# Product brief: folding camera quadcopter toy

**Who and why**
- For hobby beginners and older children who fly indoors and in calm air outdoors.
- Small quadcopters get broken in bags. We want a radio-controlled camera quadcopter that closes into a cube and opens by hand.

**What it must do**
- Fold and unfold without tools. It stays shut in a bag and stays open in flight.
- Send live 720p video to a phone over WiFi from a forward-looking camera.
- Fly from our separate 2.4 GHz handset, which is not part of this job.
- Have one on/off control that can be reached when it is folded or open.

**Targets**
- Volume: 100,000 a year.
- Folded: no more than 85 mm in any direction.
- Open: no more than 200 x 200 mm.
- Flying mass: under 100 g.
- Supply: 3.7 V nominal, about 20 W in a hover.
- Flight time: 0.09 h (5.4 minutes) in a hover.
- The battery comes out and charges separately from a 5 V USB charger.

**Loads**
- 10 N from a finger on the on/off control.
- 10 N from a thumb pushing up at the outermost edge of an open arm.
- Hard landings are part of normal use.

**Safety**
- Toy rules apply (EN 71-1, EN 62115). No small part may come loose.
- The battery can be reached only with a tool, and opening it leaves no loose fastener to lose.

**Open to the designer**
- Layout, materials, manufacturing processes, suppliers and all bought components.

**Design reasoning**

**Where do the propellers go when the cube is shut?**

That question settles the layout. I make four sides of the cube into hinged square panels, each with a motor and propeller. If the propellers sit on the outer faces, an 8 x 16 mm motor with its hub needs 16 + 5.3 mm. Even sunk through the panel's 7 mm depth, that leaves 14.3 mm outside on each side and a cube of about 100 mm, against a limit of 85. So the propellers hang under the panels and fold inward.

I set the cube at 72 mm. A panel centred 60 mm out when open must have its face 36 mm out when shut, so the hinge line lies 30 mm out and 6 mm below the top. The open span is 2 x (60 + 28.5) = 177 mm.

Shut, each hub ends 36 - 24.5 = 11.5 mm from the middle. A straight central column could then be at most 23 mm wide, or about 21 mm inside. The 25 mm wide battery doesn't fit in that, even set diagonally. So the body is an hourglass: wide at the top for the electronics, wide at the bottom for the battery, and 20.7 mm across the light ring at the waist. That leaves about 1.1 mm to each hub.

The 54 mm propellers would hit the flares if they stood upright in the shut cube, so the user first turns them 20° off the hinge line. Where neighbours cross, one blade's centreline then passes about 2 x 14 x tan 20° = 10 mm above the other's. It is an extra step for the user, and I accept it, but a fold with the blades unturned must be tried for damage.

**Lift from a motor that still fits**

The arms come to about 9.4 g each with rotor, the body mouldings 25 g, the battery 14 g, and boards, camera and small parts 11 g: 88 g in all. I had aimed at 76 g, but I size for the heavier sum, which is 22 g a rotor.

An 8.5 x 20 mm motor would lift more. Its extra 4 mm would put the hub 7.5 mm from the middle, inside the waist. I take the 8 x 16 coreless motor, driving the propeller directly.

At 55,000 rpm unloaded on 3.7 V it gives 0.64 mN m per amp. A hover needs about 1 mN m, so 1.7 A after friction. At full throttle it draws 2.3 A. After the drops in supply and winding about 2.0 V is left, which gives roughly 30,000 rpm. I estimate 30 g of thrust a rotor there, or 120 / 88 = 1.4 times the weight. The structure is loaded with 0.33 N a rotor.

The hover current is 4 x 1.7 A x 75% duty plus the electronics, about 5.3 A, or 19.6 W. A 550 mAh pouch cell, 32.5 x 25 x 10 mm, supplies it.

**Holding an arm open, and letting it give**

Thrust lifts the panel against a stop, so the hold only has to beat weight and knocks. A moulded detent this close to the hinge would rub at every fold. I use a pair of neodymium magnets that face each other across a 0.2 mm gap and never strike. An estimated 8 N at 2.4 mm above the hinge line gives 19 mN m, against 2.3 mN m of arm weight. In a hard landing on the base the arm swings down instead of taking the whole blow. A knock from under an arm drives it onto the stop, where it can't give.

The magnets are stepped blocks in T-slots, held behind plastic lips. The wire covers and the upper body close the slots, so glue only steadies them. Small disc magnets on four posts of the lower body hold the cube shut, with about 2.7 N each at 54 mm from the hinge.

The thumb load governs the hinge. 10 N at 58 mm is 580 N mm, and the stop bears about 4.5 mm above the hinge line. That puts about 130 N on the stop and about 65 N on each of the two pivots. Each pivot is a shoulder screw, 1.8 mm on the shoulder, drawn tight on a floor in the panel's knuckle. Its head stays 0.2 mm off the ear, so tightening it can't clamp the hinge.

**Moulding it**

At 100,000 a year, and 400,000 panels, every rigid plastic piece is injection moulded. The shells, panels, covers, button and door are ABS. The light ring is polycarbonate, because it must pass light. The propellers are PA6, which bends before it breaks. Most shell walls are 0.9 to 1.05 mm to save mass.

- **Top cover:** straight pull. Each pivot bore is half formed from above and half from below, so eight cross holes need no slides.
- **Panel:** two slides form the pivot seats. The motor sleeve has five crush ribs at 7.85 mm for the 8 mm can, with a shoulder above it. Thrust pushes the can home.
- **Upper and lower body:** each draws along its axis. The lower one needs four slides for its magnet seats.
- **Base tray and door:** the tray draws straight. The door needs one slide behind its latch.

The boards are four-layer and two-layer FR4, and the foam pads are die cut.

**Wires through a hinge and a waist**

Each motor's two leads run in the panel's spine under a screwed cover. They cross the hinge within about half a millimetre of the axis height, so folding bends them but hardly stretches them. They plug into the flight board under the top cover.

The supply and video leads pass through a 10 mm hole in the waist. Slack loops let the base lie open beside the body while they are plugged in. The BT2.0 battery connectors are rated 9 A steady and 15 A peak, against 5.3 A in a hover and 10.3 A at most. The motor plugs are rated 2.5 A, so the controller limits each motor to that. This leaves no margin at the limit, and 10.3 A is above the battery connectors' steady rating. How long the controller may allow full throttle must be worked out from the heating of both.

The on/off switch works its own supply latch, so a press stops the motors without the controller's help.

**Building and opening it**

The aircraft is built on its back. The cover takes its magnets, button and flight board, then the four finished arms. Cover and panels lie on one flat plate, which brings the pivot bores level. The leads are plugged in and the upper body goes over them, followed by the ring, lamp board and lower body. The base, carrying camera and video board, closes it with eight screws. The propellers go on next, then the battery and its door.

For charging, the user undoes one M1.6 screw, which stays hanging in the door, and draws back a latch.

**Check against the brief**

- 100,000 a year: moulding suits it; cavities and cycle times are to be worked out.
- Folded, 85 mm: met, 72 x 72 x 73.2 mm with feet.
- Open, 200 mm: met, 177 x 177 mm.
- Mass, 100 g: about 88 g by sum, without the side guards, finer lattice and bigger cell called for below; to be weighed with them.
- 3.7 V and 20 W: 19.6 W worked out; to be tested.
- Flight time, 5.4 minutes: to be tested, and at risk. It takes 0.48 of the 0.55 Ah. If a fifth is kept back to spare the cell, it falls to 5.0 minutes. That reserve takes a cell of 0.48 / 0.8 = 0.60 Ah at 88 g, and more once the side guards, the finer lattice and the cell itself add weight; its size and weight must be checked.
- 720p video: within the module's rating; the live link to a phone, beside the handset's radio, is to be tested. The camera looks 10° below level.
- 10 N on the button: it passes through the switch into the screwed board; to be tested.
- 10 N at an arm's edge: to be tested. I estimate 33 MPa in the panel, which is high for ABS, and the thin ears of the cover need the same test. The stress in those ears and in the panel's 0.8 mm walls round the pivot seats must be worked out first.
- 2.4 GHz handset: the flight board carries the radio; the link is to be tested.
- Battery access: met, by screw and latch.
- Charging: not met yet. The battery unplugs and comes out, but the USB lead to charge it isn't among the model's parts. The lead must take 5 V, have a BT2.0 socket, give 0.5 A and end the charge by itself at 4.2 V.
- Folding by hand: met, once the propellers are turned; to be checked again with the side guards. Staying shut in a bag: to be tested. Staying open in flight: thrust and magnets hold the arms up; to be tested. Hard landings: not met beyond a drop of about 12 cm, where the blades can strike the body, and to be tested below that, onto an arm's edge too.
- On/off control: met, it lies in the top face, which no arm covers.
- Toy rules and no loose small parts: not met while fingers can reach the blades and only glue holds the eight disc magnets; the rest is to be tested. The magnets' pull-out must be proved. Two of them swallowed can gravely hurt a child, so moulded plastic must also hold each one in; any gap this adds weakens the 2.7 N pull, which must be worked out again.

One doubt and four faults remain. Lift of 1.4 times the weight is a thin reserve in wind, and the changes below cut it; if flight tests find it too little, the propeller or motor must change. The magnets should draw the arms back up after a drop of about 12 cm, an estimate; from higher, the blades can strike the body. The panels' lattice has openings 11.5 x √2 - 1.8 = 14.5 mm wide, so a child's finger can reach the blades from above. They also turn 15 mm below the rims and are open at the side and below. The lattice must be finer, and each rotor needs a side guard that keeps fingers out, from below too, and meets the body before the blades do; drop tests must show what it and the hinge bear. A fixed guard would hit the flares in the shut cube, so it must fold away or come off by hand first, and its room and weight must be worked out against the thin lift. The third fault is the disc magnets, which need seats that hold them in even if the glue fails. The fourth is the missing charging lead, which must be added. The model that follows has none of these changes yet, and all must be in it before release. Only the bigger cell may be left out, if a test with the guards and finer lattice on shows 5.4 minutes with the fifth kept back.

design.py (build123d, millimetres) builds the pieces and their assembly, and ends with product, the parts list, where each made piece names the folder of its shop programs. Its other words: bodies: what moves as one, the first standing still; joins: how the copies of a body hold; joints: a tree, each at 0 in the pose drawn; after: joints that move first; holds_by: the pair that keeps a setting, or hand, or load; stops: copies that meet at the end of a range; followers: pushed along until they touch; cables: drawn only; order: each copy with the way it comes from, and how far; show: about six seconds of the product at work; yearly: how many are made in a year; spec: the ratings, loads, sizes and flows of such a product; turn: leaves its place by turning; drives: what moves each axis; balances: it walks, flies, swims or balances. Part 1 of 2:

FILE: design.py
"""Folding cube camera quadcopter: an hourglass body and four hinged lattice panels, each with a motor and an underslung propeller."""
import math

from build123d import *


# The cube. Heights count from the underside of the base tray.
CUBE = 72
FOOT_H = 1.2
WALL, THIN = 1, 0.9
DRAFT, PIN_DRAFT, SHUT_DRAFT = 1, 0.55, 3
FACE_HALF, FACE_R = 25, 2.5  # flat of each face
RIM_HALF, RIM_R = 28.5, 3  # foot of its bevel
RIM_H, LAND = 7, 1
SKIRT = 1.05  # bevel wall, measured level
NODE = 11.5  # lattice crossings from the middle, both ways
WINDOW_HALF = 2 * NODE
QUARTERS = (0, 90, 180, 270)

# Hinges
HINGE_X, HINGE_DROP = 30, 6
HINGE_Z = CUBE - HINGE_DROP
FOLD = 90
ARM = HINGE_X + CUBE / 2 - HINGE_DROP  # rotor axis from the middle
LEDGE_DROP = 1
BARREL_R = 1.7
STOP_X = HINGE_X - BARREL_R
STOP_RELIEF = 0.3
KNUCKLE_HALF = 15.8
KNUCKLE_POCKET_X = (-0.7, 1.6)  # from the hinge line
KNUCKLE_RIB = 1
EAR_IN, EAR_OUT, EAR_R = 16, 19.5, 2
EAR_WALL = 0.8
EAR_POCKET = 2.4
EAR_RIB = 1.3
KNUCKLE_LEAD = 0.4  # chamfers that lead the knuckle between the ears
PIVOT_HEAD, PIVOT_HEAD_H = 2.4, 0.9
PIVOT_D, PIVOT_HOLE = 1.8, 2  # the screw's shoulder, and its running bore in the ear
PIVOT_SHOULDER, PIVOT_THREAD = 6, 5  # lengths
PIVOT_SEAT = 2.1  # the shoulder is screwed tight on a floor this deep in the knuckle, which leaves the head 0.2 off the ear
PIVOT_PILOT_DEEP = PIVOT_SEAT + PIVOT_THREAD + 0.6
MAGNET_FACE = (5, 3)  # long and high; a pair of magnets holds each panel level
MAGNET_THICK, MAGNET_FLANGE, MAGNET_STEP = 3.5, 7, 0.8  # behind its face the magnet is longer, and lies behind two lips
MAGNET_RISE, MAGNET_SUNK = 2.4, 0.1  # its middle above the hinge line; its face behind the stop, so that the pair never strikes
MAGNET_FOOT, MAGNET_TOP = MAGNET_RISE - MAGNET_FACE[1] / 2, MAGNET_RISE + MAGNET_FACE[1] / 2
GLUE_GAP = 0.06  # a side
WIRE_SLOT = 2.2

# Panel, from the middle of its outer face
BAR, BAR_DEEP = 1.8, 1.4
NODE_R, TIP_R = 2.3, 0.4
SPINE_HALF, SPINE_DEEP = 4.75, 3.4
CHANNEL_HALF, SPINE_FLARE = 3.1, 1.6
GUSSET_DEEP, GUSSET_END = 2.8, 13  # the two outer bars deepen toward the pod
CORNER_WALL, CORNER_FILL = 2.5, 3.5  # the frame from the knuckle to each corner
LABEL_W, LABEL_DEEP, LABEL_END = 6, 0.25, 4
POD_D, POD_LONG = 10.4, 12
MOTOR_SEAT = 3.2  # shoulder below the outer face
POD_BORE = 8.3  # at its mouth
POD_GRIP, GRIP_RIBS, GRIP_RIB_W = 7.85, 5, 0.9  # straight crush ribs grip the 8 mm can
RAMP_X = (-13.5, -23.5)  # the spine deepens between these
STRAP_X, STRAP_Y, STRAP_DROP = -25.7, 11.7, 6.1  # screws of the wire cover
DISC_MAGNET = (2.5, 2.5)
CATCH_X, CATCH_D = 23.7, 4.1

# Motor and propeller
MOTOR_D, MOTOR_L, SHAFT_D, SHAFT_OUT = 8, 16, 1, 4.5  # the 816 coreless motor
ROTOR_DROP = 22  # blades below the outer face
HUB_D, HUB_TOP, HUB_END = 4.2, 2, -2.5
HUB_BORE = 0.97
BLADE = [(1.2, 2.8, 26, 1.0), (4, 4.2, 25, 0.95), (8, 5.8, 21, 0.9), (12, 6.6, 18, 0.9), (16, 6.6, 15.5, 0.85),
         (20, 5.9, 13.5, 0.8), (23.5, 4.6, 12, 0.75), (25.8, 3, 11, 0.7), (27, 1.2, 11, 0.6)]  # radius, chord, angle, thickness
BLADE_EDGE, BLADE_SAG = 0.4, 0.4
BLADE_ANGLES = (53, 148, 130, 146)
PARKED = 20  # blades off the hinge line when the cube is shut

# Top cover and button
RIB, POCKET_DEEP = 2.2, 1.4
CEILING = CUBE - POCKET_DEEP - THIN
COVER_Z = CUBE - RIM_H
CELL_R = 2.5
BUTTON_AT = (0, -NODE)
BUTTON_SIDE = NODE * math.sqrt(2) - RIB - 0.4
BUTTON_SUNK = 0.2
BUTTON_PLAY, BUTTON_FLANGE = 0.35, 0.9  # the cap lies on the switch, this far below its stop

# Hourglass
BODY_HALF, WAIST_HALF, WAIST_R = 28.2, 10.3, 2.3
WAIST_Z = 36.6
RING_Z = (35, 37)
FLANGE = 1
FLARE_WALL = THIN  # under the flutes
FLUTES, FLUTE_DEEP, FLUTE_SHARE = 8, 0.2, 0.5
VENT_SPAN, VENT_W = (17.6, 20.8), 1.1
POST_TIP, POST_W = 28, 3.6
POST_ROOT_W = 4.5  # behind its tip, round the magnet
POST_Z = CUBE / 2 - CATCH_X
LIP_HALF, LIP_H = 26.95, 0.7
RING_LIP, RING_BORE, SPIGOT = 9.2, 8.2, 0.7
WAIST_HOLE = 10  # passes the battery socket and the video plug
WAIST_SCREWS = [(5.6, 5.6), (-5.6, -5.6)]
WAIST_KEY = (5.6, -5.6)  # a peg that lets the lamp board and the lower body go on one way only

# Screws and their bosses
PILOT, CLEAR, BOSS_D, WELL_D = 1.12, 1.6, 3.2, 3  # for 1.4 tapping screws
WAIST_PILOT, WAIST_CLEAR, WAIST_BOSS = 1.35, 2, 3.5  # for 1.7 tapping screws
SIDE_SCREWS = [(sx * 22.3, sy * 16.3) for sx in (1, -1) for sy in (1, -1)]
TRAY_SCREWS = SIDE_SCREWS + [(sx * 9.3, sy * 22.3) for sx in (1, -1) for sy in (1, -1)]
TRAY_SEAT = 2.6
COVER_SCREWS = [*SIDE_SCREWS[:3], SIDE_SCREWS[3][::-1]]  # one stands round the corner, so that the upper body goes on one way only
COVER_SEAT = 63.5  # with the base fitted, a driver leans 7 deg to pass it

# Base tray, door and camera
TRAY_HALF = 24.7
FOOT_D, FOOT_AT = 4.5, 20.5
DOOR_HALF, DOOR_Y, DOOR_GAP = 22, (-14, 12.5), 0.15
DOOR_THICK = 0.95
DOOR_SLIT = (0.6, 3.5)  # wide and long, on each side of the latch
TRAY_WALL, BAY_RIB = THIN, 1.2
STEP_Z = 2 * TRAY_WALL + DOOR_GAP  # top of the step round the door
BAY_X, BAY_Y, BAY_H = (-15.7, 17.7), (DOOR_Y[0] - DOOR_GAP, 11.8), 8.5  # the walls round the cell
BRIDGE_HALF, BAY_ROOF = 8.5, 12  # a bridge over the cell carries its foam and the video board
PLUG_BAY_X = -21.3  # room for the battery's plug and the loop of its lead
LUG_X, LUG_W = 11.5, 4
LATCH_HALF, LATCH_LEG, LATCH_END, LATCH_GAP = 5.7, 16.7, 22, 0.8
LATCH_H, LATCH_LEAN, LATCH_THICK = 8, 0.8, 1.15
LATCH_SCREW_Y, LATCH_SEAT = 19.5, 0.6
LATCH_LEDGE = (LATCH_LEG + 0.2, LATCH_SEAT + WALL + TRAY_WALL)  # y and z of the tray's edge that the barbs hook over
BARB, BARB_W = 0.5, 2.6
DOOR_SCREW_HEAD, DOOR_SCREW = (2.6, 1.1), (1.6, 6)  # its thread and length
DOOR_NECK, DOOR_NECK_HOLE = (1.15, 3.6), 1.35  # the thread is screwed through the tab once, and the screw then hangs there by its neck
INSERT, INSERT_Z = (2.6, 3), LATCH_SEAT + DOOR_NECK[1]  # brass, M1.6
TRIANGLE = (1, 3.8)  # base and tip of a door vent from the middle of its pair
CAMERA_AT, CAMERA_TILT = (0, -28.2, 3.1), 10
NOSE_D, NOSE_ROOT_D, NOSE_L = 7.8, 8.8, 5
LENS_BARREL, LENS_LONG, LENS_SEAT = 6, 6.3, 0.9
NOTCH_HALF, WING_HALF, WING_Y = 4.9, 6, -23.2
CAMERA_SEAT = 1.1  # floor of the grooves for its wings

# Boards and battery
PCB = 0.8
FLIGHT_HALF, FLIGHT_Z = 19, 63.5
FLIGHT_TOP = FLIGHT_Z + PCB
FLIGHT_SCREWS = [(sx * 16.2, sy * 16.2) for sx in (1, -1) for sy in (1, -1)]
FLIGHT_KEYS = [(-12.6, 17), (-8, -17)]  # two pegs of the cover, which the board fits one way only
PLUG_PITCH, PIN_HOLE = 1.25, 0.5  # Molex PicoBlade
MOTOR_SOCKET_AT = (14.2, 8.5)  # middle of its pins, for the panel on +x
VIDEO_SOCKET_AT, LAMP_SOCKET_AT = (-10, 2.4), (-10, -2.4)
SUPPLY_AT, SUPPLY_PITCH, SUPPLY_HOLE = (8, 0), 2.2, 1.2
SUPPLY_PADS = [(SUPPLY_AT[0], SUPPLY_AT[1] + way * SUPPLY_PITCH / 2) for way in (1, -1)]  # plus, minus
AERIAL_PAD, WIRE_HOLE = (9, 16.8), 0.6
BAROMETER_AT, BAROMETER_FOAM = (-16, 0), (5, 5, 5)  # open cells; a wind filter, pressed 0.5 onto the sensor's port
SWITCH_W, SWITCH_H, SWITCH_BODY_H, SWITCH_STEM, SWITCH_TRAVEL = 6, 4.3, 3.5, 3.5, 0.25
LAMP_HALF, LAMP_Z = 8, 34.6
LAMP_CORNER, LAMP_TURN = 6.8, 45  # the lamp board's socket lies across its free corner, this far from the middle
LAMP_PIN_SLOT = 1.6  # wide, in the lower body's deck, for that socket's pins and their solder
VIDEO_SIZE, VIDEO_Z = (18, 24), 16.5
VIDEO_SCREWS, VIDEO_PLUG_AT = [(6.5, 9.5), (-6.5, -9.5)], (-2.5, 7.5)
CELL, CELL_HEAD, CELL_AT = (32.5, 25, 10), 2.5, (1, -1.2)  # 102530 pouch with its protection board
CELL_FOAM = (8, 14, 1.5)  # squeezed by a third, with about 3 N; it leaves the cell room to swell
POWER_SOCKET, POWER_NOSE, POWER_GRIP = (4.4, 8, 5.8), 4.5, (1.1, 3.6)  # BT2.0; the plug's grip, from the socket's mouth
POWER_AT = (-18.9, -9, STEP_Z + POWER_SOCKET[2] / 2)
SUPPLY_SOCKET_H = 5.5


# ---------------------------------------------------------------- shared features

def tapered(*rows):
    """A solid through rounded squares (z, half width, corner radius)."""
    with BuildPart() as solid:
        for z, half, radius in rows:
            with BuildSketch(Plane.XY.offset(z)):
                RectangleRounded(2 * half, 2 * half, radius)
        loft(ruled=True)
    return solid.part


def slab(xs, ys, zs, draft=0):
    """A block that narrows by its draft from the first height to the second."""
    with BuildPart() as solid:
        for z in zs:
            less = 2 * abs(z - zs[0]) * math.tan(math.radians(draft))
            with BuildSketch(Plane.XY.offset(z)):
                with Locations((sum(xs) / 2, sum(ys) / 2)):
                    Rectangle(abs(xs[1] - xs[0]) - less, abs(ys[1] - ys[0]) - less)
        loft(ruled=True)
    return solid.part


def pegs(places, d, zs, draft=0):
    """Round bosses or core pins, d across at the first height and narrowing to the second."""
    high = abs(zs[1] - zs[0])
    radii = [d / 2, d / 2 - high * math.tan(math.radians(draft))][::1 if zs[1] > zs[0] else -1]
    with BuildPart() as solid:
        with Locations(*[(x, y, sum(zs) / 2) for x, y in places]):
            if draft:
                Cone(*radii, high)
            else:
                Cylinder(d / 2, high)
    return solid.part


def both(half):
    return -half, half


def lattice_cells(bar):
    """The twelve openings between two diagonals and a diamond of bars."""
    with BuildSketch() as cells:
        Rectangle(2 * WINDOW_HALF, 2 * WINDOW_HALF)
        for slant in (45, -45):
            with Locations((0, -WINDOW_HALF), (0, 0), (0, WINDOW_HALF)):
                Rectangle(6 * WINDOW_HALF, bar, rotation=slant, mode=Mode.SUBTRACT)
    return cells.sketch


def at_node(corner):
    return math.hypot(abs(corner.X) - NODE, abs(corner.Y) - NODE) < RIB


# ---------------------------------------------------------------- panel

def panel_room(more=0):
    """The inside of a panel's bevelled frame."""
    slope = (RIM_HALF - FACE_HALF) / (RIM_H - LAND)
    return tapered((-RIM_H - 1, RIM_HALF - SKIRT + more, RIM_R - WALL), (LAND - RIM_H, RIM_HALF - SKIRT + more, RIM_R - WALL),
                   (more - BAR_DEEP, FACE_HALF + (BAR_DEEP - more) * slope - SKIRT + more, FACE_R - WALL))


def spine_walls():
    """The two sides of the wire channel, which deepen and flare toward the hinge."""
    root = SKIRT - RIM_HALF - 0.3
    with BuildPart() as walls:
        with BuildSketch(Plane.XY.offset(-BAR_DEEP)):
            Polygon((root, CHANNEL_HALF), (1, CHANNEL_HALF), (1, SPINE_HALF), (-WINDOW_HALF, SPINE_HALF), (root, SPINE_HALF + SPINE_FLARE), align=None)
            mirror(about=Plane.XZ)
        extrude(amount=STRAP_DROP - BAR_DEEP, dir=(0, 0, -1), taper=0.6)
        with BuildSketch(Plane.XZ):
            Polygon((RAMP_X[1], -STRAP_DROP), (RAMP_X[1], -RIM_H), (2, -RIM_H), (2, -SPINE_DEEP), (RAMP_X[0], -SPINE_DEEP), align=None)
        extrude(amount=RIM_HALF, both=True, mode=Mode.SUBTRACT)
    return walls.part


def corner_walls():
    """Stouter walls carry the side rims to the knuckle"""
    face, end = CORNER_WALL - RIM_HALF, RIM_HALF - SKIRT + 0.3
    with BuildPart() as walls:
        with BuildSketch():
            Polygon((-HINGE_X, STRAP_Y), (face, STRAP_Y), (face, end - CORNER_FILL / 2), (face + CORNER_FILL, end), (face + CORNER_FILL, HINGE_X), (-HINGE_X, HINGE_X), align=None)
            mirror(about=Plane.XZ)
        extrude(amount=RIM_H + 1, dir=(0, 0, -1), taper=0.6)
    return walls.part


def magnet_slot(foot):
    """The T-slot that a hinge magnet slides up into: its stop face on x = 0, the magnet toward +x, the hinge line on z = 0."""
    lips = MAGNET_SUNK + MAGNET_STEP - 0.02
    with BuildPart() as slot:
        add(slab((-2, lips + 1), both(MAGNET_FACE[0] / 2 + 2 * GLUE_GAP), (foot, MAGNET_TOP), PIN_DRAFT))
        add(slab((lips - GLUE_GAP, MAGNET_SUNK + MAGNET_THICK + 2 * GLUE_GAP), both(MAGNET_FLANGE / 2 + 2 * GLUE_GAP), (foot, MAGNET_TOP), PIN_DRAFT))
    return slot.part


def knuckle_seat():
    """The magnet's slot in the back of the knuckle, and the notch under it for the wire cover's prongs."""
    with BuildPart() as seat:
        with Locations((-HINGE_X - BARREL_R, 0, -HINGE_DROP)):
            add(magnet_slot(-2))
        add(slab((-HINGE_X, RAMP_X[1]), both(MAGNET_FLANGE / 2 + GLUE_GAP), (-RIM_H - 1, -STRAP_DROP)))
    return seat.part


def pivot_pin(side):
    """What a slide forms in one end of the knuckle: a lead-in, the seat of the screw's shoulder, and its pilot."""
    seat = PIVOT_D / 2 + 0.02
    with BuildPart() as pin:
        with BuildSketch():
            with Locations((-HINGE_X, 0)):
                Polygon(*[(side * r, side * (KNUCKLE_HALF - deep)) for r, deep in (
                    (0, 0), (seat + 0.2, 0), (seat, 0.2), (seat, PIVOT_SEAT), (PILOT / 2, PIVOT_SEAT), (PILOT / 2, PIVOT_PILOT_DEEP), (0, PIVOT_PILOT_DEEP))], align=None)
        revolve(axis=Axis((-HINGE_X, 0, 0), (0, 1, 0)))
    return pin.part.moved(Pos(0, 0, -HINGE_DROP))


def make_panel():
    hinge, top = -HINGE_X, -LEDGE_DROP
    back, inner = hinge - BARREL_R, SKIRT - RIM_HALF
    magnet_top, magnet_foot = MAGNET_TOP - HINGE_DROP, MAGNET_FOOT - HINGE_DROP
    frame = tapered((-RIM_H, RIM_HALF, RIM_R), (LAND - RIM_H, RIM_HALF, RIM_R), (0, FACE_HALF, FACE_R))
    straps = [(STRAP_X, y) for y in both(STRAP_Y)]
    with BuildPart() as panel:
        add(frame)
        # knuckle: a barrel with a flat back, which is the stop in flight
        with BuildSketch(Plane.XZ):
            with Locations((hinge, -HINGE_DROP)):
                Circle(BARREL_R)
            Polygon((back, -HINGE_DROP), (hinge, -RIM_H), (-FACE_HALF, -RIM_H), (-FACE_HALF, top), (back + 0.05, top), align=None)
        extrude(amount=KNUCKLE_HALF, both=True)
        with BuildSketch(Plane.XY.offset(top)):
            with Locations(*[(back, y) for y in both(KNUCKLE_HALF)]):
                RegularPolygon(KNUCKLE_LEAD, 4)
        extrude(amount=-RIM_H, mode=Mode.SUBTRACT)
        add(panel_room(), mode=Mode.SUBTRACT)
        add(slab((inner, -WINDOW_HALF), both(STRAP_Y + 0.5), (-RIM_H, top - WALL), 0.6), mode=Mode.SUBTRACT)
        add(slab((inner - 0.3, back + MAGNET_THICK + 0.2 + WALL), both(SPINE_HALF - 0.1), (top - 0.5, -STRAP_DROP), 0.6))  # behind the magnet
        add(frame & corner_walls())
        add(slab((inner, -WINDOW_HALF), both(STRAP_Y + 2), (-RIM_H - 1, -STRAP_DROP), 0.6), mode=Mode.SUBTRACT)  # room for the wire cover's strap
        for side in (1, -1):  # the frame steps back round the cover's ears
            add(slab((hinge, hinge + EAR_R + 0.3), (side * KNUCKLE_HALF, side * (EAR_OUT + 0.3)), (-RIM_H, 0)), mode=Mode.SUBTRACT)

        # lattice, with the spine and the pod's crown left standing
        with BuildSketch() as windows:
            add(lattice_cells(BAR))
            Rectangle(FACE_HALF, 2 * SPINE_HALF, align=(Align.MAX, Align.CENTER), mode=Mode.SUBTRACT)
            Circle(POD_D / 2, mode=Mode.SUBTRACT)
            sharp = [v.center() for v in windows.vertices() if not at_node(v) and math.hypot(v.X, v.Y) > POD_D / 2 + 1]
            fillet([v for v in windows.vertices() if at_node(v)], NODE_R)
            fillet([v for v in windows.vertices() if any((v.center() - p).length < 1e-4 for p in sharp)], TIP_R)
        extrude(amount=-BAR_DEEP, mode=Mode.SUBTRACT)
        with BuildSketch():  # label recess
            with Locations(((LABEL_END - WINDOW_HALF) / 2, 0)):
                label = Rectangle(LABEL_END + WINDOW_HALF, LABEL_W)
            fillet(label.vertices().group_by(Axis.X)[-1], LABEL_W / 2 - 0.3)
        extrude(amount=-LABEL_DEEP, mode=Mode.SUBTRACT)
        add(pegs([(x, y) for x in both(NODE) for y in both(NODE)], 1.1, (0, -0.2)), mode=Mode.SUBTRACT)  # dimples at the crossings

        add(spine_walls())

        for slant in both(45):
            with BuildSketch(Plane.XZ.rotated((0, 0, slant))):
                Polygon((0, -BAR_DEEP), (0, -GUSSET_DEEP), (POD_D / 2, -GUSSET_DEEP), (GUSSET_END, -BAR_DEEP), align=None)
            extrude(amount=BAR / 2 - 0.1, both=True)

        # motor pod: a slit sleeve with a shoulder, gripping ribs and a lead-in
        add(pegs([(0, 0)], POD_D, (-BAR_DEEP, -POD_LONG), DRAFT))
        add(pegs([(0, 0)], POD_BORE, (-POD_LONG, -MOTOR_SEAT), PIN_DRAFT), mode=Mode.SUBTRACT)
        with PolarLocations(0, GRIP_RIBS):
            add(slab((POD_GRIP / 2 - 0.1, POD_BORE / 2 + 0.2), both(GRIP_RIB_W / 2), (-MOTOR_SEAT, -POD_LONG), PIN_DRAFT))
        add(pegs([(0, 0)], POD_GRIP, (-POD_LONG, -MOTOR_SEAT)), mode=Mode.SUBTRACT)
        add(pegs([(0, 0)], MOTOR_D + 0.5, (-POD_LONG, 0.4 - POD_LONG), 45), mode=Mode.SUBTRACT)
        add(pegs([(0, 0)], MOTOR_D - 1.4, (-MOTOR_SEAT, -BAR_DEEP)), mode=Mode.SUBTRACT)
        add(slab((-POD_D / 2 - 1, 0), both(WIRE_SLOT / 2 + 0.15), (-POD_LONG, -BAR_DEEP), 0.6), mode=Mode.SUBTRACT)

        # bosses for the wire cover and for the catch magnet
        add(pegs(straps, BOSS_D + 0.3, (top - 0.2, -STRAP_DROP), DRAFT))
        add(pegs(straps, PILOT, (-STRAP_DROP, top - WALL), PIN_DRAFT), mode=Mode.SUBTRACT)
        catch_end = POST_TIP + 0.1 - CUBE / 2
        add(pegs([(CATCH_X, 0)], CATCH_D, (-BAR_DEEP, catch_end + 0.1), 0.6))
        add(pegs([(CATCH_X, 0)], DISC_MAGNET[0] + 2 * GLUE_GAP, (catch_end, catch_end + DISC_MAGNET[1]), PIN_DRAFT), mode=Mode.SUBTRACT)
        add(pegs([(CATCH_X, 0)], DISC_MAGNET[0] - 0.7, (catch_end, -BAR_DEEP), 0.6), mode=Mode.SUBTRACT)

        # four pockets in the knuckle: shallow over the magnet and the pivot screws
        pitch = (2 * KNUCKLE_HALF - KNUCKLE_RIB) / 4
        across = [hinge + x for x in KNUCKLE_POCKET_X]
        for side in (1, -1):
            add(slab(across, (side * KNUCKLE_RIB / 2, side * (pitch - KNUCKLE_RIB / 2)), (top, magnet_top + 0.7)), mode=Mode.SUBTRACT)
            add(slab(across, (side * (MAGNET_FLANGE / 2 + WALL + 0.1), side * (pitch - KNUCKLE_RIB / 2)), (top, 0.4 - HINGE_DROP), 0.6), mode=Mode.SUBTRACT)
            add(slab(across, (side * (pitch + KNUCKLE_RIB / 2), side * (KNUCKLE_HALF - KNUCKLE_RIB)), (top, 1.6 - HINGE_DROP), 0.6), mode=Mode.SUBTRACT)
            add(pivot_pin(side), mode=Mode.SUBTRACT)
        add(knuckle_seat(), mode=Mode.SUBTRACT)
        add(slab((hinge, RAMP_X[1]), both(WIRE_SLOT / 2), (-RIM_H - 1, magnet_foot)), mode=Mode.SUBTRACT)
    return panel.part


def wire_cover_line(down=0):
    """The upper face of the wire cover, from the hinge to the pod."""
    return [(SKIRT - RIM_HALF + 0.1, -STRAP_DROP - down), (RAMP_X[1] + down / 3, -STRAP_DROP - down),
            (RAMP_X[0] + down / 3, WALL - SPINE_DEEP - down), (-POD_D / 2 - 0.15, WALL - SPINE_DEEP - down)]


def make_wire_cover():
    """Closes the spine from below."""
    straps = [(STRAP_X, y) for y in both(STRAP_Y)]
    with BuildPart() as cover:
        with BuildSketch(Plane.XZ):
            Polygon(*wire_cover_line(WALL), *wire_cover_line()[::-1], align=None)
        extrude(amount=CHANNEL_HALF - 0.1, both=True)
        with BuildSketch(Plane.XY.offset(-STRAP_DROP)):
            with Locations((STRAP_X + 0.1, 0)):
                SlotCenterToCenter(2 * STRAP_Y + 0.4, 3, rotation=90)
        extrude(amount=-WALL)
        root, back = STRAP_X - 1, MAGNET_THICK - BARREL_R - HINGE_X
        front, top = 1 - BARREL_R - HINGE_X, MAGNET_FOOT - HINGE_DROP - 0.05
        for side in (1, -1):
            with BuildSketch(Plane.XZ.offset(side * (WIRE_SLOT / 2 + 0.1))):
                Polygon((root, -STRAP_DROP), (back, -STRAP_DROP), (back - 0.2, top), (front + 0.2, top), (front, -STRAP_DROP - WALL / 2),
                        (front + 0.3, -STRAP_DROP - WALL), (root, -STRAP_DROP - WALL), align=None)
            extrude(amount=(MAGNET_FLANGE - WIRE_SLOT) / 2 - 0.2, dir=(0, -side, 0))
        add(slab((-POD_D / 2 - 0.2, -MOTOR_D / 2 - 0.15), both(WIRE_SLOT / 2 - 0.05), (WALL - SPINE_DEEP, 0.4 - POD_LONG), 0.55))
        add(pegs(straps, CLEAR, (-STRAP_DROP, -STRAP_DROP - WALL)), mode=Mode.SUBTRACT)
    return cover.part


# ---------------------------------------------------------------- propellers

def propeller(hand):
    """Two twisted blades that blow away from the motor; hand 1 turns anticlockwise seen from above."""
    with BuildPart() as blade:
        for radius, chord, angle, thick in BLADE:
            y, z = hand * chord / 2 * math.cos(math.radians(angle)), chord / 2 * math.sin(math.radians(angle))
            lead, trail = Vector(y, z - BLADE_SAG), Vector(-y, -z - BLADE_SAG)
            edge = Vector(0, BLADE_EDGE)
            with BuildSketch(Plane.YZ.offset(radius)):
                with BuildLine():
                    Polyline(trail + edge, trail, lead, lead + edge)
                    ThreePointArc(lead + edge, (0, thick - BLADE_SAG), trail + edge)
                make_face()
        loft()
    with BuildPart() as rotor:
        add(pegs([(0, 0)], HUB_D, (HUB_END, HUB_TOP)))
        fillet(rotor.edges().sort_by(Axis.Z)[0], 0.7)
        with PolarLocations(0, 2):
            add(blade.part)
        add(pegs([(0, 0)], HUB_BORE, (HUB_TOP, ROTOR_DROP - MOTOR_SEAT - MOTOR_L - SHAFT_OUT)), mode=Mode.SUBTRACT)
        add(pegs([(0, 0)], HUB_BORE + 0.6, (HUB_TOP, HUB_TOP - 0.4), 45), mode=Mode.SUBTRACT)
    return rotor.part


def make_propeller_ccw():
    return propeller(1)


def make_propeller_cw():
    return propeller(-1)


# ---------------------------------------------------------------- top cover and button

def cover_room(more=0):
    slope = (RIM_HALF - FACE_HALF) / (RIM_H - LAND)
    return tapered((COVER_Z - 1, RIM_HALF - SKIRT + more, RIM_R - WALL), (COVER_Z + LAND, RIM_HALF - SKIRT + more, RIM_R - WALL),
                   (CEILING + more, FACE_HALF + (CUBE - CEILING - more) * slope - SKIRT + more, FACE_R - WALL))


def hinge_ledge():
    """The ledge on +x with its two ears; its face leans back under the stop."""
    top, lean = CUBE - LEDGE_DROP, 0.08
    with BuildPart() as ledge:
        with BuildSketch(Plane.XZ):
            with Locations((HINGE_X, HINGE_Z)):
                Circle(EAR_R - 0.1)
            Polygon((FACE_HALF, COVER_Z), (HINGE_X, COVER_Z), (HINGE_X + EAR_R, HINGE_Z), (HINGE_X + EAR_R - lean, top), (FACE_HALF - 0.1, top), align=None)
        extrude(amount=EAR_OUT, both=True)
        with BuildSketch(Plane.YZ):  # draft on the ears' outer sides
            Polygon((-EAR_OUT - lean, HINGE_Z - EAR_R), (EAR_OUT + lean, HINGE_Z - EAR_R), (EAR_OUT, HINGE_Z), (EAR_OUT - lean, top), (lean - EAR_OUT, top), (-EAR_OUT, HINGE_Z), align=None)
        extrude(amount=CUBE, mode=Mode.INTERSECT)
        for z, face, half in ((HINGE_Z - EAR_R, STOP_X - STOP_RELIEF - 0.07, EAR_IN + lean), (top - 1, STOP_X + 0.04, EAR_IN), (top + 1, STOP_X + 0.05, EAR_IN)):
            with BuildSketch(Plane.XY.offset(z)):  # the gap for the knuckle
                with Locations((face, 0)):
                    Rectangle(4 * EAR_R, 2 * half, align=(Align.MIN, Align.CENTER))
        loft(ruled=True, mode=Mode.SUBTRACT)
        add(slab((STOP_X - MAGNET_THICK - 0.2 - WALL, FACE_HALF + 0.5), both(MAGNET_FLANGE / 2 + WALL + 0.15), (CEILING + 0.3, HINGE_Z + MAGNET_FOOT), PIN_DRAFT))  # behind the magnet
    return ledge.part


def ear_middle(side):
    """The part of an ear between its two walls, which narrows downward where the mould's halves shut on each other."""
    return slab((HINGE_X - 3 * EAR_R, HINGE_X + 3 * EAR_R), (side * (EAR_IN + EAR_WALL), side * (EAR_OUT - EAR_WALL)), (CUBE - LEDGE_DROP, HINGE_Z - 2 * EAR_R), SHUT_DRAFT)


def ear_pocket(side):
    """The pocket in an ear, from above; its floor is the lower half of the pivot's bore"""
    with BuildPart() as pocket:
        with BuildSketch(Plane.XZ):
            with BuildLine():
                foot, mouth = ([(HINGE_X + x, z) for x in both(wide / 2)] for wide, z in ((PIVOT_HOLE, HINGE_Z), (EAR_POCKET, CUBE - LEDGE_DROP)))
                Polyline(foot[0], *mouth, foot[1])
                ThreePointArc(foot[1], (HINGE_X, HINGE_Z - PIVOT_HOLE / 2), foot[0])
            make_face()
        extrude(amount=RIM_HALF, both=True)
        add(ear_middle(side), mode=Mode.INTERSECT)
    return pocket.part


def ear_arches(side):
    """A notch from below in each wall of an ear; their roofs are the upper half of the pivot's bore"""
    with BuildPart() as arches:
        with BuildSketch(Plane.XZ.offset(-side * (EAR_IN + EAR_OUT) / 2)):
            with BuildLine():
                spring, mouth = ([(HINGE_X + x, z) for x in both(wide / 2)] for wide, z in ((PIVOT_HOLE, HINGE_Z), (PIVOT_HOLE + 0.1, HINGE_Z - 1.5 * EAR_R)))
                Polyline(spring[0], *mouth, spring[1])
                ThreePointArc(spring[1], (HINGE_X, HINGE_Z + PIVOT_HOLE / 2), spring[0])
            make_face()
        extrude(amount=(EAR_OUT - EAR_IN) / 2 + 0.5, both=True)
        add(ear_middle(side), mode=Mode.SUBTRACT)
    return arches.part


def ledge_hollows():
    """What is cored out of the ledge on +x: its back, the magnet's slot, which the wires pass under, and the ears."""
    with BuildPart() as hollows:
        for side in (1, -1):
            add(slab((WINDOW_HALF, STOP_X - STOP_RELIEF - THIN), (side * (MAGNET_FLANGE / 2 + WALL + 0.2), side * (EAR_OUT - WALL - 0.1)), (COVER_Z, CEILING), 0.6))
            add([ear_pocket(side), ear_arches(side)])
        with Locations(Location((STOP_X, 0, HINGE_Z), 180)):
            add(magnet_slot(-2))
    return hollows.part


def make_top_cover():
    with BuildPart() as cover:
        add(tapered((COVER_Z, RIM_HALF, RIM_R), (COVER_Z + LAND, RIM_HALF, RIM_R), (CUBE, FACE_HALF, FACE_R)))
        add(cover_room(), mode=Mode.SUBTRACT)
        with PolarLocations(0, 4):  # the ledges take the place of the bevel
            add(slab((WINDOW_HALF, HINGE_X), both(EAR_OUT - 0.5), (COVER_Z, CEILING)), mode=Mode.SUBTRACT)
            add(hinge_ledge())
            add(ledge_hollows(), mode=Mode.SUBTRACT)
            for y in both(SIDE_SCREWS[0][1]):  # ribs tie the ears back to the screw bosses
                add(slab((FLIGHT_SCREWS[0][0] + 0.8, STOP_X - WALL), (y - EAR_RIB / 2, y + EAR_RIB / 2), (CEILING + 0.2, COVER_Z + LAND / 2), PIN_DRAFT))

        # ribbed top: eleven pockets and the button's opening
        with BuildSketch(Plane.XY.offset(CUBE)) as pockets:
            add(lattice_cells(RIB))
            sharp = [v.center() for v in pockets.vertices() if max(abs(v.X), abs(v.Y)) > WINDOW_HALF - 0.1]
            fillet([v for v in pockets.vertices() if max(abs(v.X), abs(v.Y)) < WINDOW_HALF - 0.1], CELL_R)
            fillet([v for v in pockets.vertices() if any((v.center() - p).length < 1e-4 for p in sharp)], TIP_R)
        extrude(amount=-POCKET_DEEP, mode=Mode.SUBTRACT)
        opening = pockets.sketch.faces().sort_by_distance((*BUTTON_AT, CUBE))[0]
        extrude(opening, amount=CUBE - CEILING, dir=(0, 0, -1), mode=Mode.SUBTRACT)

        for places, end in ((FLIGHT_SCREWS, FLIGHT_TOP), (COVER_SCREWS, COVER_SEAT + WALL)):
            add(pegs(places, BOSS_D + 0.1, (CEILING, end), DRAFT))
            add(pegs(places, PILOT, (end, CEILING), PIN_DRAFT), mode=Mode.SUBTRACT)
            add(pegs(places, PILOT + 0.5, (end, end + 0.3), 45), mode=Mode.SUBTRACT)
        add(pegs(FLIGHT_KEYS, CLEAR, (CEILING, FLIGHT_Z - 0.5), DRAFT))
    return cover.part


def make_button():
    top, shoulder, stem_end = CUBE - BUTTON_SUNK, CEILING - BUTTON_PLAY, FLIGHT_TOP + SWITCH_H
    foot = shoulder - BUTTON_FLANGE
    with BuildPart() as button:
        with BuildSketch(Plane.XY.offset(shoulder)):
            RectangleRounded(BUTTON_SIDE, BUTTON_SIDE, CELL_R - 0.2, rotation=45)
        extrude(amount=top - shoulder)
        fillet(button.edges().group_by(Axis.Z)[-1], 0.4)
        with BuildSketch(Plane.XY.offset(foot)):  # flange under the cover
            RectangleRounded(BUTTON_SIDE + 1.6, BUTTON_SIDE + 1.6, CELL_R + 0.6, rotation=45)
        extrude(amount=BUTTON_FLANGE)
        with BuildSketch(Plane.XY.offset(foot)):  # hollow, with a stem onto the switch
            RectangleRounded(BUTTON_SIDE - 2 * WALL, BUTTON_SIDE - 2 * WALL, CELL_R - 0.2 - WALL, rotation=45)
        extrude(amount=top - foot - 1.2, mode=Mode.SUBTRACT)
        add(pegs([(0, 0)], 2, (stem_end, top - WALL)))
        with BuildSketch(Plane.XY.offset(top)):  # moulded groove of the on/off sign
            RectangleRounded(8, 8, 1.2, rotation=45)
            RectangleRounded(7, 7, 0.7, rotation=45, mode=Mode.SUBTRACT)
            with Locations((0, -5)):
                Rectangle(2.6, 3, mode=Mode.SUBTRACT)
            with Locations((0, -1.6)):
                SlotOverall(6.6, 0.5, rotation=90)
        extrude(amount=-0.2, mode=Mode.SUBTRACT)
    return button.part


# ---------------------------------------------------------------- hourglass

LOWER = (RIM_H + FLANGE, RING_Z[0])  # each flare: the heights of its rim and of its neck
UPPER = (COVER_Z - FLANGE, RING_Z[1])


def flare_arc(flare):
    """Radius of a flare's side, the way from the waist to its rim, and the angle at the rim."""
    rise, spread = flare[0] - WAIST_Z, BODY_HALF - WAIST_HALF
    radius = (rise ** 2 + spread ** 2) / (2 * spread)
    return radius, math.copysign(1, rise), math.asin(abs(rise) / radius)


def corner_radius(half):
    return WAIST_R + (RIM_R - WAIST_R) * (half - WAIST_HALF) / (BODY_HALF - WAIST_HALF)


def flute_offset(half, number):
    """How far a flute lies from the middle of its side, where the body is this wide."""
    return (half - corner_radius(half)) * (2 * number + 1 - FLUTES) / FLUTES


def fluted_square(half, deep):
    radius = corner_radius(half)
    flat, cut = half - radius, FLUTE_SHARE * (half - radius) / FLUTES
    with BuildSketch() as section:
        with BuildLine():
            for turn in QUARTERS:
                at = lambda x, y: Vector(x, y).rotate(Axis.Z, turn)
                start = -flat
                for y in (flute_offset(half, k) for k in range(FLUTES)):
                    Line(at(half, start), at(half, y - cut))
                    ThreePointArc(at(half, y - cut), at(half - deep, y), at(half, y + cut))
                    start = y + cut
                Line(at(half, start), at(half, flat))
                RadiusArc(at(half, flat), at(flat, half), -radius)
        make_face()
    return section.sketch


def flare_skin(flare):
    """The outside of one half of the hourglass; the flutes fan out and die away toward the rim."""
    radius, way, rim_angle = flare_arc(flare)
    neck_angle = math.asin(abs(flare[1] - WAIST_Z) / radius)
    depths = (1, 1, 1, 1, 0.9, 0.6, 0.25, 0.06, 0.04, 0.04)
    sections = []
    for k, share in enumerate(depths):
        angle = neck_angle + (rim_angle - neck_angle) * k / (len(depths) - 1)
        sections.append(Pos(0, 0, WAIST_Z + way * radius * math.sin(angle)) * fluted_square(WAIST_HALF + radius * (1 - math.cos(angle)), share * FLUTE_DEEP))
    with BuildPart() as skin:
        loft(sections)
        extrude(sections[-1], amount=FLANGE, dir=(0, 0, way))
    return skin.part


def flare_room(flare, wall):
    """All that lies more than wall inside a flare, from its deck to past its rim."""
    radius, way, _ = flare_arc(flare)
    deck = flare[1] + way * (SPIGOT + 0.2 + WALL * wall / FLARE_WALL)
    mouth = LIP_HALF - WALL * wall / FLARE_WALL
    arcs = [radius + wall * (1 + share * FLUTE_DEEP / FLARE_WALL) for share in (1, 1, 1, 0.9, 0.6, 0.25, 0.06, 0.04)]  # thicker where the flutes are deep
    first, last = math.asin(abs(deck - WAIST_Z) / arcs[0]), math.acos((WAIST_HALF + radius - mouth) / arcs[-1])
    with BuildPart() as room:
        for k, arc in enumerate(arcs):
            angle = first + (last - first) * k / (len(arcs) - 1)
            half = WAIST_HALF + radius - arc * math.cos(angle)
            with BuildSketch(Plane.XY.offset(WAIST_Z + way * arc * math.sin(angle))) as section:
                RectangleRounded(2 * half, 2 * half, corner_radius(half) - WALL * wall / FLARE_WALL)
        loft()
        extrude(section.sketch, amount=5, dir=(0, 0, way))
    return room.part


def flare_shell(flare, *outside):
    """One half of the hourglass: locating lips at its rim, a seat for the ring and a deck at its neck. Inside"""
    way = flare_arc(flare)[1]
    rim, neck = flare[0] + way * FLANGE, flare[1]
    with BuildPart() as shell:
        add([flare_skin(flare), *outside])
        with BuildSketch(Plane.XY.offset(rim)):
            RectangleRounded(2 * LIP_HALF, 2 * LIP_HALF, RIM_R - WALL)
            for turn in (0, 90):
                Rectangle(2 * BODY_HALF, 2 * EAR_OUT + 1, rotation=turn, mode=Mode.SUBTRACT)
        extrude(amount=way * LIP_H)
        add(flare_room(flare, FLARE_WALL), mode=Mode.SUBTRACT)
        add(tapered(*[(z, RING_LIP + 0.1, WAIST_R - WALL) for z in (neck, neck + way * (SPIGOT + 0.2))]), mode=Mode.SUBTRACT)
        add(pegs([(0, 0)], WAIST_HOLE, (neck, neck + way * 3)), mode=Mode.SUBTRACT)
    return shell.part


def make_upper_body():
    deck = RING_Z[1] + SPIGOT + 0.2
    with BuildPart() as wells:
        add(pegs(COVER_SCREWS, WELL_D + 2 * WALL + 0.2, (RING_Z[1] + 19, COVER_SEAT + WALL), 0.6))
        add(flare_room(UPPER, FLARE_WALL / 2), mode=Mode.INTERSECT)
    with BuildPart() as body:
        add(flare_shell(UPPER))
        add(wells.part)
        add(pegs(COVER_SCREWS, WELL_D + 0.2, (RING_Z[1] + 19, COVER_SEAT), 0.6), mode=Mode.SUBTRACT)
        add(pegs(COVER_SCREWS, CLEAR, (COVER_SEAT, COVER_Z)), mode=Mode.SUBTRACT)
        with PolarLocations(0, 4):  # two posts shut in each ledge magnet of the cover
            for side in (1, -1):
                add(slab((LIP_HALF - WALL + 0.05, STOP_X - MAGNET_STEP - 0.3), (side * (WIRE_SLOT / 2 + 0.1), side * (MAGNET_FLANGE / 2 - 0.1)), (COVER_Z, HINGE_Z + MAGNET_FOOT - 0.05), DRAFT))
        # a lead-in for the plugs, room for the lamp board's socket, the key, and bosses of the waist screws
        add(pegs([(0, 0)], WAIST_HOLE + 0.8, (deck + WALL, deck + WALL - 0.45), 45), mode=Mode.SUBTRACT)
        with Locations(Rot(0, 0, LAMP_TURN)):
            add(slab(both(plug_half(3) + 0.9), (0, LAMP_CORNER + PLUG_THICK / 2 + 0.9), (deck, deck + WALL + 0.1)), mode=Mode.SUBTRACT)
        add(pegs([WAIST_KEY], WAIST_CLEAR - 0.15, (deck, RING_Z[0] - SPIGOT - WALL), DRAFT))
        add(pegs(WAIST_SCREWS, WAIST_BOSS, (deck, LAMP_Z + PCB)))
        add(pegs(WAIST_SCREWS, WAIST_BOSS, (deck, deck + 3.2)))
        add(pegs(WAIST_SCREWS, WAIST_PILOT, (LAMP_Z, deck + 4)), mode=Mode.SUBTRACT)
    return body.part


def catch_posts():
    with BuildPart() as post:
        for x, half in ((POST_TIP, POST_W / 2), (POST_TIP - 0.7, POST_ROOT_W / 2), (VENT_SPAN[0], POST_ROOT_W / 2)):
            with BuildSketch(Plane.YZ.offset(x)):
                with BuildLine():
                    Polyline((-half, POST_Z), (-half - 0.1, RIM_H + 0.5), (half + 0.1, RIM_H + 0.5), (half, POST_Z))
                    ThreePointArc((half, POST_Z), (0, POST_Z + half), (-half, POST_Z))
                make_face()
        loft(ruled=True)
    with BuildPart() as posts:
        with PolarLocations(0, 4):
            add(post.part)
    return posts.part


def post_cores():
    """Each post is hollow from below, behind its magnet"""
    half = POST_ROOT_W / 2 - WALL
    with BuildPart() as core:
        with BuildSketch(Plane.YZ.offset(VENT_SPAN[0])):
            with BuildLine():
                Polyline((-half, POST_Z), (-half - 0.1, RIM_H), (half + 0.1, RIM_H), (half, POST_Z))
                ThreePointArc((half, POST_Z), (0, POST_Z + half), (-half, POST_Z))
            make_face()
        extrude(amount=POST_TIP)
        add(slab((0, POST_TIP - DISC_MAGNET[1] - THIN + 0.1), both(NODE), (RIM_H, POST_Z + POST_W), DRAFT), mode=Mode.INTERSECT)
    with BuildPart() as cores:
        with PolarLocations(0, 4):
            add(core.part)
    return cores.part


def camera_place():
    """The camera's frame: its origin in the front face, z along the line of sight."""
    return Location(CAMERA_AT, (90 + CAMERA_TILT, 0, 0))


def make_lower_body():
    deck = RING_Z[0] - SPIGOT - 0.2
    with BuildPart() as bosses:
        add(pegs(TRAY_SCREWS, BOSS_D + 0.1, (POST_Z + 3, TRAY_SEAT + WALL), 0.6))
        keeper = POWER_AT[1] + 0.6  # a rib keeps the battery socket down in its cradle
        add(slab((POWER_AT[0] - 1.7, POWER_AT[0] + 0.7), (keeper - WALL / 2, keeper + WALL / 2), (POST_Z + 4, STEP_Z + POWER_SOCKET[2] + 0.05), PIN_DRAFT))
        add(flare_room(LOWER, FLARE_WALL / 2), mode=Mode.INTERSECT)
    with BuildPart() as body:
        add(flare_shell(LOWER, catch_posts()))
        add(post_cores(), mode=Mode.SUBTRACT)
        with PolarLocations(POST_TIP, 4):
            with Locations(Location((0, 0, POST_Z), (0, 90, 0))):
                Cylinder(DISC_MAGNET[0] / 2 + GLUE_GAP, 2 * (DISC_MAGNET[1] - 0.1), mode=Mode.SUBTRACT)
        with BuildSketch(Plane.XY.offset(POST_Z - 2)):  # four vents a side, in line with the flutes
            for turn in QUARTERS:
                for number in (1, 2, FLUTES - 3, FLUTES - 2):
                    start, end = (Vector(half, flute_offset(half, number)).rotate(Axis.Z, turn) for half in VENT_SPAN)
                    with Locations((start + end) / 2):
                        SlotOverall((end - start).length, VENT_W, rotation=math.degrees(math.atan2((end - start).Y, (end - start).X)))
        extrude(amount=8, mode=Mode.SUBTRACT)
        add(bosses.part)
        add(pegs(TRAY_SCREWS, PILOT, (TRAY_SEAT + WALL, POST_Z - 2.3), PIN_DRAFT), mode=Mode.SUBTRACT)
        add(pegs(TRAY_SCREWS, PILOT + 0.5, (TRAY_SEAT + WALL, TRAY_SEAT + WALL + 0.3), 45), mode=Mode.SUBTRACT)
        add(pegs(WAIST_SCREWS, WAIST_BOSS, (deck, LAMP_Z)))
        add(pegs([*WAIST_SCREWS, WAIST_KEY], WAIST_CLEAR, (LAMP_Z, deck - WALL - 1)), mode=Mode.SUBTRACT)
        add(pegs([(0, 0)], WAIST_HOLE + 0.8, (deck, deck - 0.45), 45), mode=Mode.SUBTRACT)
        with BuildSketch(Plane.XY.offset(deck)):  # room for the pins of the lamp board's socket
            with Locations(lamp_pads()[1]):
                SlotCenterToCenter(2 * PLUG_PITCH, LAMP_PIN_SLOT, rotation=LAMP_TURN)
        extrude(amount=-2 * WALL, mode=Mode.SUBTRACT)
        add(camera_place() * pegs([(0, 0)], NOSE_ROOT_D + 0.1, (-NOSE_L, 0), math.degrees(math.atan((NOSE_ROOT_D - NOSE_D) / 2 / NOSE_L))), mode=Mode.SUBTRACT)
    return body.part


def make_light_ring():
    with BuildPart() as ring:
        add(tapered(*[(z, WAIST_HALF + 0.05, WAIST_R) for z in RING_Z]))
        add(tapered(*[(z, RING_LIP, WAIST_R - WALL) for z in (RING_Z[0] - SPIGOT, RING_Z[1] + SPIGOT)]))
        chamfer(ring.edges().group_by(Axis.Z)[0] + ring.edges().group_by(Axis.Z)[-1], 0.25)
        add(tapered(*[(z, RING_BORE, 0.6) for z in (RING_Z[0] - 1, RING_Z[1] + 1)]), mode=Mode.SUBTRACT)
    return ring.part


# ---------------------------------------------------------------- base

def tray_room(more=0):
    slope = (BODY_HALF - TRAY_HALF) / (RIM_H - LIP_H)
    return tapered((TRAY_WALL - more, TRAY_HALF + (TRAY_WALL - more) * slope - SKIRT + more, RIM_R - WALL), (RIM_H - LIP_H, BODY_HALF - SKIRT + more, RIM_R - WALL),
                   (RIM_H + 1, BODY_HALF - SKIRT + more, RIM_R - WALL))


def battery_bay():
    """The room for the cell, its plug, the door and the door's latch; it is open to the body beside the bridge."""
    latch, mouth = both(LATCH_HALF + LATCH_GAP), POWER_AT[1] + POWER_SOCKET[1] / 2
    with BuildPart() as bay:
        add(slab(BAY_X, BAY_Y, (0, BAY_ROOF), PIN_DRAFT))
        add(slab((PLUG_BAY_X, 0), (mouth + TRAY_WALL + 0.05, BAY_Y[1]), (0, BAY_H + 0.5), PIN_DRAFT))
        add(slab(both(DOOR_HALF + DOOR_GAP), (BAY_Y[0], DOOR_Y[1] + DOOR_GAP), (0, STEP_Z - TRAY_WALL)))
        add(slab(latch, (0, LATCH_LEDGE[0]), (0, LATCH_H + 0.8), PIN_DRAFT))
        add(slab(latch, (0, LATCH_END + 0.9), (0, LATCH_SEAT + WALL), PIN_DRAFT))
    return bay.part


def lug_slots():
    with BuildPart() as slots:
        with Locations(*[(x, 0) for x in both(LUG_X)]):
            add(slab(both(LUG_W / 2 + 0.4), (DOOR_Y[0] - 2, BAY_Y[0] + 1), (BAY_ROOF + TRAY_WALL, TRAY_WALL), DRAFT))
    return slots.part

def socket_seat():
    """The battery socket drops in from above. Its mouth bears on the bay's wall round a notch for the plug, its back on a wall with a notch for the leads."""
    (wide, long, _), x, y = POWER_SOCKET, *POWER_AT[:2]
    with BuildPart() as seat:
        with Locations((x, y)):
            add(slab(both(wide / 2 + 0.1), both(long / 2 + 0.1), (BAY_H, STEP_Z), PIN_DRAFT))
            add(slab(both(wide / 2 + 0.35), both(long / 2 + 0.35), (BAY_H, BAY_H - 0.3), 45))
            add(slab(both(wide / 2 - 0.45), (0, long / 2 + 2), (BAY_H, STEP_Z + 0.5), PIN_DRAFT))
            add(slab(both(WALL), (0, -long / 2 - 2), (BAY_H, STEP_Z + 0.5), PIN_DRAFT))
    return seat.part


def make_base_tray():
    feet = [(x, y) for x in both(FOOT_AT) for y in both(FOOT_AT)]
    latch = [(0, LATCH_SCREW_Y)]
    wall = TRAY_WALL + 0.02
    across, floor = (BAY_Y[0] - wall, BAY_Y[1] + wall), TRAY_WALL / 2
    with BuildPart() as tray:
        add(tapered((0, TRAY_HALF, RIM_R), (RIM_H - LIP_H, BODY_HALF, RIM_R), (RIM_H, BODY_HALF, RIM_R)))
        add(tray_room(), mode=Mode.SUBTRACT)
        add(pegs(feet, FOOT_D, (0, -FOOT_H), 3))
        fillet(tray.edges().group_by(Axis.Z)[0], 0.3)
        add(pegs(feet, FOOT_D - 2 * WALL, (TRAY_WALL, TRAY_WALL - FOOT_H), 3), mode=Mode.SUBTRACT)

        # walls of the battery bay and of the socket's cradle, the bridge, the step round the door and the roof over its tab
        add(slab((BAY_X[0] - wall, BAY_X[1] + wall), across, (floor, BAY_H), PIN_DRAFT))
        add(slab((PLUG_BAY_X - wall, 0), (POWER_AT[1] - POWER_SOCKET[1] / 2 - WALL - 0.1, across[1]), (floor, BAY_H), PIN_DRAFT))
        add(slab(both(BRIDGE_HALF), across, (floor, BAY_ROOF + TRAY_WALL), PIN_DRAFT))
        add(slab(both(DOOR_HALF + DOOR_GAP + wall), (across[0], DOOR_Y[1] + DOOR_GAP + wall), (floor, STEP_Z), PIN_DRAFT))
        add(slab(both(LATCH_HALF + LATCH_GAP + wall), (0, LATCH_END + 0.9 + wall), (floor, LATCH_LEDGE[1]), PIN_DRAFT))
        add(pegs(TRAY_SCREWS, WELL_D + 2 * THIN + 0.1, (floor, TRAY_SEAT + WALL), DRAFT))
        add(pegs(latch, INSERT[0] + 2.4, (LATCH_SEAT + WALL, INSERT_Z + INSERT[1]), DRAFT))
        add(pegs(VIDEO_SCREWS, BOSS_D + 0.1, (BAY_ROOF, VIDEO_Z), DRAFT))
        for side in (1, -1):  # guides for the camera housing's wings
            add(slab((side * NOTCH_HALF, side * (WING_HALF + 0.1 + WALL)), (WING_Y - 0.55 - BAY_RIB, WING_Y + 0.55 + BAY_RIB), (floor, WALL + 3)))
            add(slab((side * NOTCH_HALF, side * (WING_HALF + 0.1)), (WING_Y - 0.55, WING_Y + 0.55), (CAMERA_SEAT, RIM_H)), mode=Mode.SUBTRACT)
        add([battery_bay(), lug_slots(), socket_seat()], mode=Mode.SUBTRACT)
        add(slab(both(NOTCH_HALF), (-HINGE_X, WING_Y + 0.9), (0, RIM_H)), mode=Mode.SUBTRACT)
        add(pegs(TRAY_SCREWS, WELL_D, (0, TRAY_SEAT)), mode=Mode.SUBTRACT)
        add(pegs(TRAY_SCREWS, CLEAR, (0, RIM_H)), mode=Mode.SUBTRACT)
        add(pegs(VIDEO_SCREWS, PILOT, (VIDEO_Z, BAY_ROOF + TRAY_WALL), PIN_DRAFT), mode=Mode.SUBTRACT)
        # the insert stands on a shoulder; under it is room for the undone screw's thread, which the latch carries aside
        add(pegs(latch, INSERT[0], (INSERT_Z, BAY_H)), mode=Mode.SUBTRACT)
        add(pegs(latch, INSERT[0] + 0.3, (LATCH_SEAT + WALL, INSERT_Z), 7), mode=Mode.SUBTRACT)
    return tray.part


def make_battery_door():
    base, tip = TRIANGLE
    pairs = [(x, y, 90) for x in (-NODE, 0, NODE) for y in both(NODE / 2)]
    pairs += [(x * NODE / 2, 0, 0) for x in (-3, -1, 1, 3)] + [(x, -NODE, 0) for x in both(NODE / 2)]
    near, far, crown, tab = DOOR_Y[1] - WALL, LATCH_LEG, LATCH_LEG - LATCH_LEAN, LATCH_SEAT + WALL
    point, hook, inside = LATCH_LEDGE[0] + BARB, LATCH_LEDGE[1] + 0.05, LATCH_H - LATCH_THICK
    with BuildPart() as door:
        add(slab(both(DOOR_HALF), DOOR_Y, (0, DOOR_THICK)))
        with BuildSketch() as vents:
            for x, y, turn in pairs:
                with Locations(*[Location((x, y), turn + flip) for flip in (0, 180)]):
                    Polygon((base, base - tip), (tip, 0), (base, tip - base), align=None)
            with Locations((0, DOOR_Y[0] + WALL)):
                Rectangle(2 * DOOR_HALF, 2 * DOOR_HALF, align=(Align.CENTER, Align.MIN), mode=Mode.INTERSECT)
            fillet(vents.vertices(), 0.2)
            with Locations(*[(x, DOOR_Y[1]) for x in both(LATCH_HALF + DOOR_SLIT[0] / 2)]):
                SlotOverall(2 * DOOR_SLIT[1], DOOR_SLIT[0], rotation=90)
        extrude(amount=DOOR_THICK, mode=Mode.SUBTRACT)
        with BuildSketch(Plane.YZ) as spring:  # U-shaped latch; a nail draws its tab back with about 6 N
            Polygon((near, 0), (near + LATCH_THICK, 0), (near + LATCH_THICK + 0.1, inside), (crown - LATCH_THICK + 0.1, inside), (far - LATCH_THICK, LATCH_SEAT),
                    (LATCH_END, LATCH_SEAT), (LATCH_END, tab - 0.06), (far - 0.1, tab), (crown, LATCH_H), (near + 0.1, LATCH_H), align=None)
            fillet(spring.vertices().group_by(Axis.Y)[-2], 0.5)
            fillet(spring.vertices().group_by(Axis.Y)[-1], 0.5 + LATCH_THICK)
        extrude(amount=LATCH_HALF, both=True)
        for side in (1, -1):  # barbs
            with BuildSketch(Plane.YZ.offset(side * LATCH_HALF)):
                Polygon((crown, hook), (point, hook), (point, hook + 0.3), (crown, hook + 3.2), align=None)
            extrude(amount=BARB_W, dir=(-side, 0, 0))
        add(pegs([(0, LATCH_SCREW_Y)], DOOR_NECK_HOLE, (0, LATCH_H)), mode=Mode.SUBTRACT)
        for x in both(LUG_X):  # lugs
            add(slab((x - LUG_W / 2, x + LUG_W / 2), (DOOR_Y[0] - 1.4, DOOR_Y[0] + 1), (TRAY_WALL, TRAY_WALL + DOOR_THICK)))
    return door.part


def make_camera_housing():
    """A nose round the lens, on a cheek that closes the notch in the tray; z is the line of sight."""
    with BuildPart() as fitting:  # drawn as it stands in the tray
        with BuildSketch(Plane.YZ):
            Polygon((WING_Y + 0.45, WALL), (WING_Y + 0.45, RIM_H + 0.5), (0.6 - BODY_HALF, RIM_H - 0.4), (-TRAY_HALF, WALL), align=None)
        extrude(amount=NOTCH_HALF - 0.1, both=True)
        add(slab(both(WING_HALF), (WING_Y - 0.45, WING_Y + 0.45), (CAMERA_SEAT, RIM_H)))
    with BuildPart() as housing:
        with Locations((0, 0, -NOSE_L / 2)):
            Cone(NOSE_ROOT_D / 2, NOSE_D / 2, NOSE_L)
        fillet(housing.edges().sort_by(Axis.Z)[-1], 0.3)
        add(camera_place().inverse() * fitting.part)
        add(pegs([(0, 0)], LENS_BARREL + 2 * GLUE_GAP, (-LENS_SEAT, -NOSE_L - 2)), mode=Mode.SUBTRACT)
        add(pegs([(0, 0)], LENS_BARREL - 0.4, (1, -LENS_SEAT)), mode=Mode.SUBTRACT)
    return housing.part


# ---------------------------------------------------------------- boards and pads

def pin_row(count):
    return [(k - (count - 1) / 2) * PLUG_PITCH for k in range(count)]


def make_flight_board():
    with BuildPart() as board:
        with BuildSketch():
            RectangleRounded(2 * FLIGHT_HALF, 2 * FLIGHT_HALF, 2)
            with Locations(*FLIGHT_SCREWS, *FLIGHT_KEYS):
                Circle(CLEAR / 2, mode=Mode.SUBTRACT)
            with Locations(*SUPPLY_PADS):
                Circle(SUPPLY_HOLE / 2, mode=Mode.SUBTRACT)
            with Locations(AERIAL_PAD):
                Circle(WIRE_HOLE / 2, mode=Mode.SUBTRACT)
            pins = [Vector(MOTOR_SOCKET_AT[0], MOTOR_SOCKET_AT[1] + s).rotate(Axis.Z, turn) for turn in QUARTERS for s in pin_row(2)]
            pins += [Vector(x + s, y) for (x, y), count in ((VIDEO_SOCKET_AT, 4), (LAMP_SOCKET_AT, 3)) for s in pin_row(count)]
            with Locations(*pins):
                Circle(PIN_HOLE / 2, mode=Mode.SUBTRACT)
        extrude(amount=PCB)
    return board.part


def lamp_pads():
    return [tuple(Vector(s, LAMP_CORNER).rotate(Axis.Z, LAMP_TURN))[:2] for s in pin_row(3)]


def make_lamp_board():
    with BuildPart() as board:
        with BuildSketch():
            RectangleRounded(2 * LAMP_HALF, 2 * LAMP_HALF, 1)
            Circle(WAIST_HOLE / 2, mode=Mode.SUBTRACT)
            with Locations(*WAIST_SCREWS, WAIST_KEY):
                Circle(WAIST_CLEAR / 2, mode=Mode.SUBTRACT)
            with Locations(*lamp_pads()):
                Circle(PIN_HOLE / 2, mode=Mode.SUBTRACT)
        extrude(amount=PCB)
    return board.part


def foam_pad(size):
    with BuildPart() as pad:
        with BuildSketch():
            RectangleRounded(size[0], size[1], 1)
        extrude(amount=size[2])
    return pad.part


def make_barometer_foam():
    return foam_pad(BAROMETER_FOAM)


def make_battery_foam():
    return foam_pad(CELL_FOAM)


# ---------------------------------------------------------------- bought parts

def motor_can():
    with BuildPart() as can:
        add(pegs([(0, 0)], MOTOR_D, (0, -MOTOR_L)))
        fillet(can.edges().sort_by(Axis.Z)[-1], 0.4)
        add(pegs([(0, 0)], 3, (0, 0.5)))  # nose of the front bush
        add(pegs([(0, 0)], MOTOR_D - 1, (-MOTOR_L, 0.4 - MOTOR_L)), mode=Mode.SUBTRACT)  # brush cap inside the rim
        with PolarLocations(MOTOR_D * 0.3, 3, 90):
            Hole(0.35, 0.6)
        add(pegs([(0, 0)], SHAFT_D + 0.06, (0.5, 2 - MOTOR_L)), mode=Mode.SUBTRACT)
    return can.part


def motor_shaft():
    with BuildPart() as shaft:
        add(pegs([(0, 0)], SHAFT_D, (SHAFT_OUT, 2 - MOTOR_L)))
        chamfer(shaft.edges().sort_by(Axis.Z)[-1], 0.1)
    return shaft.part


def make_motor_can_ccw():
    return motor_can()


def make_motor_can_cw():
    return motor_can()


def make_motor_shaft_ccw():
    return motor_shaft()
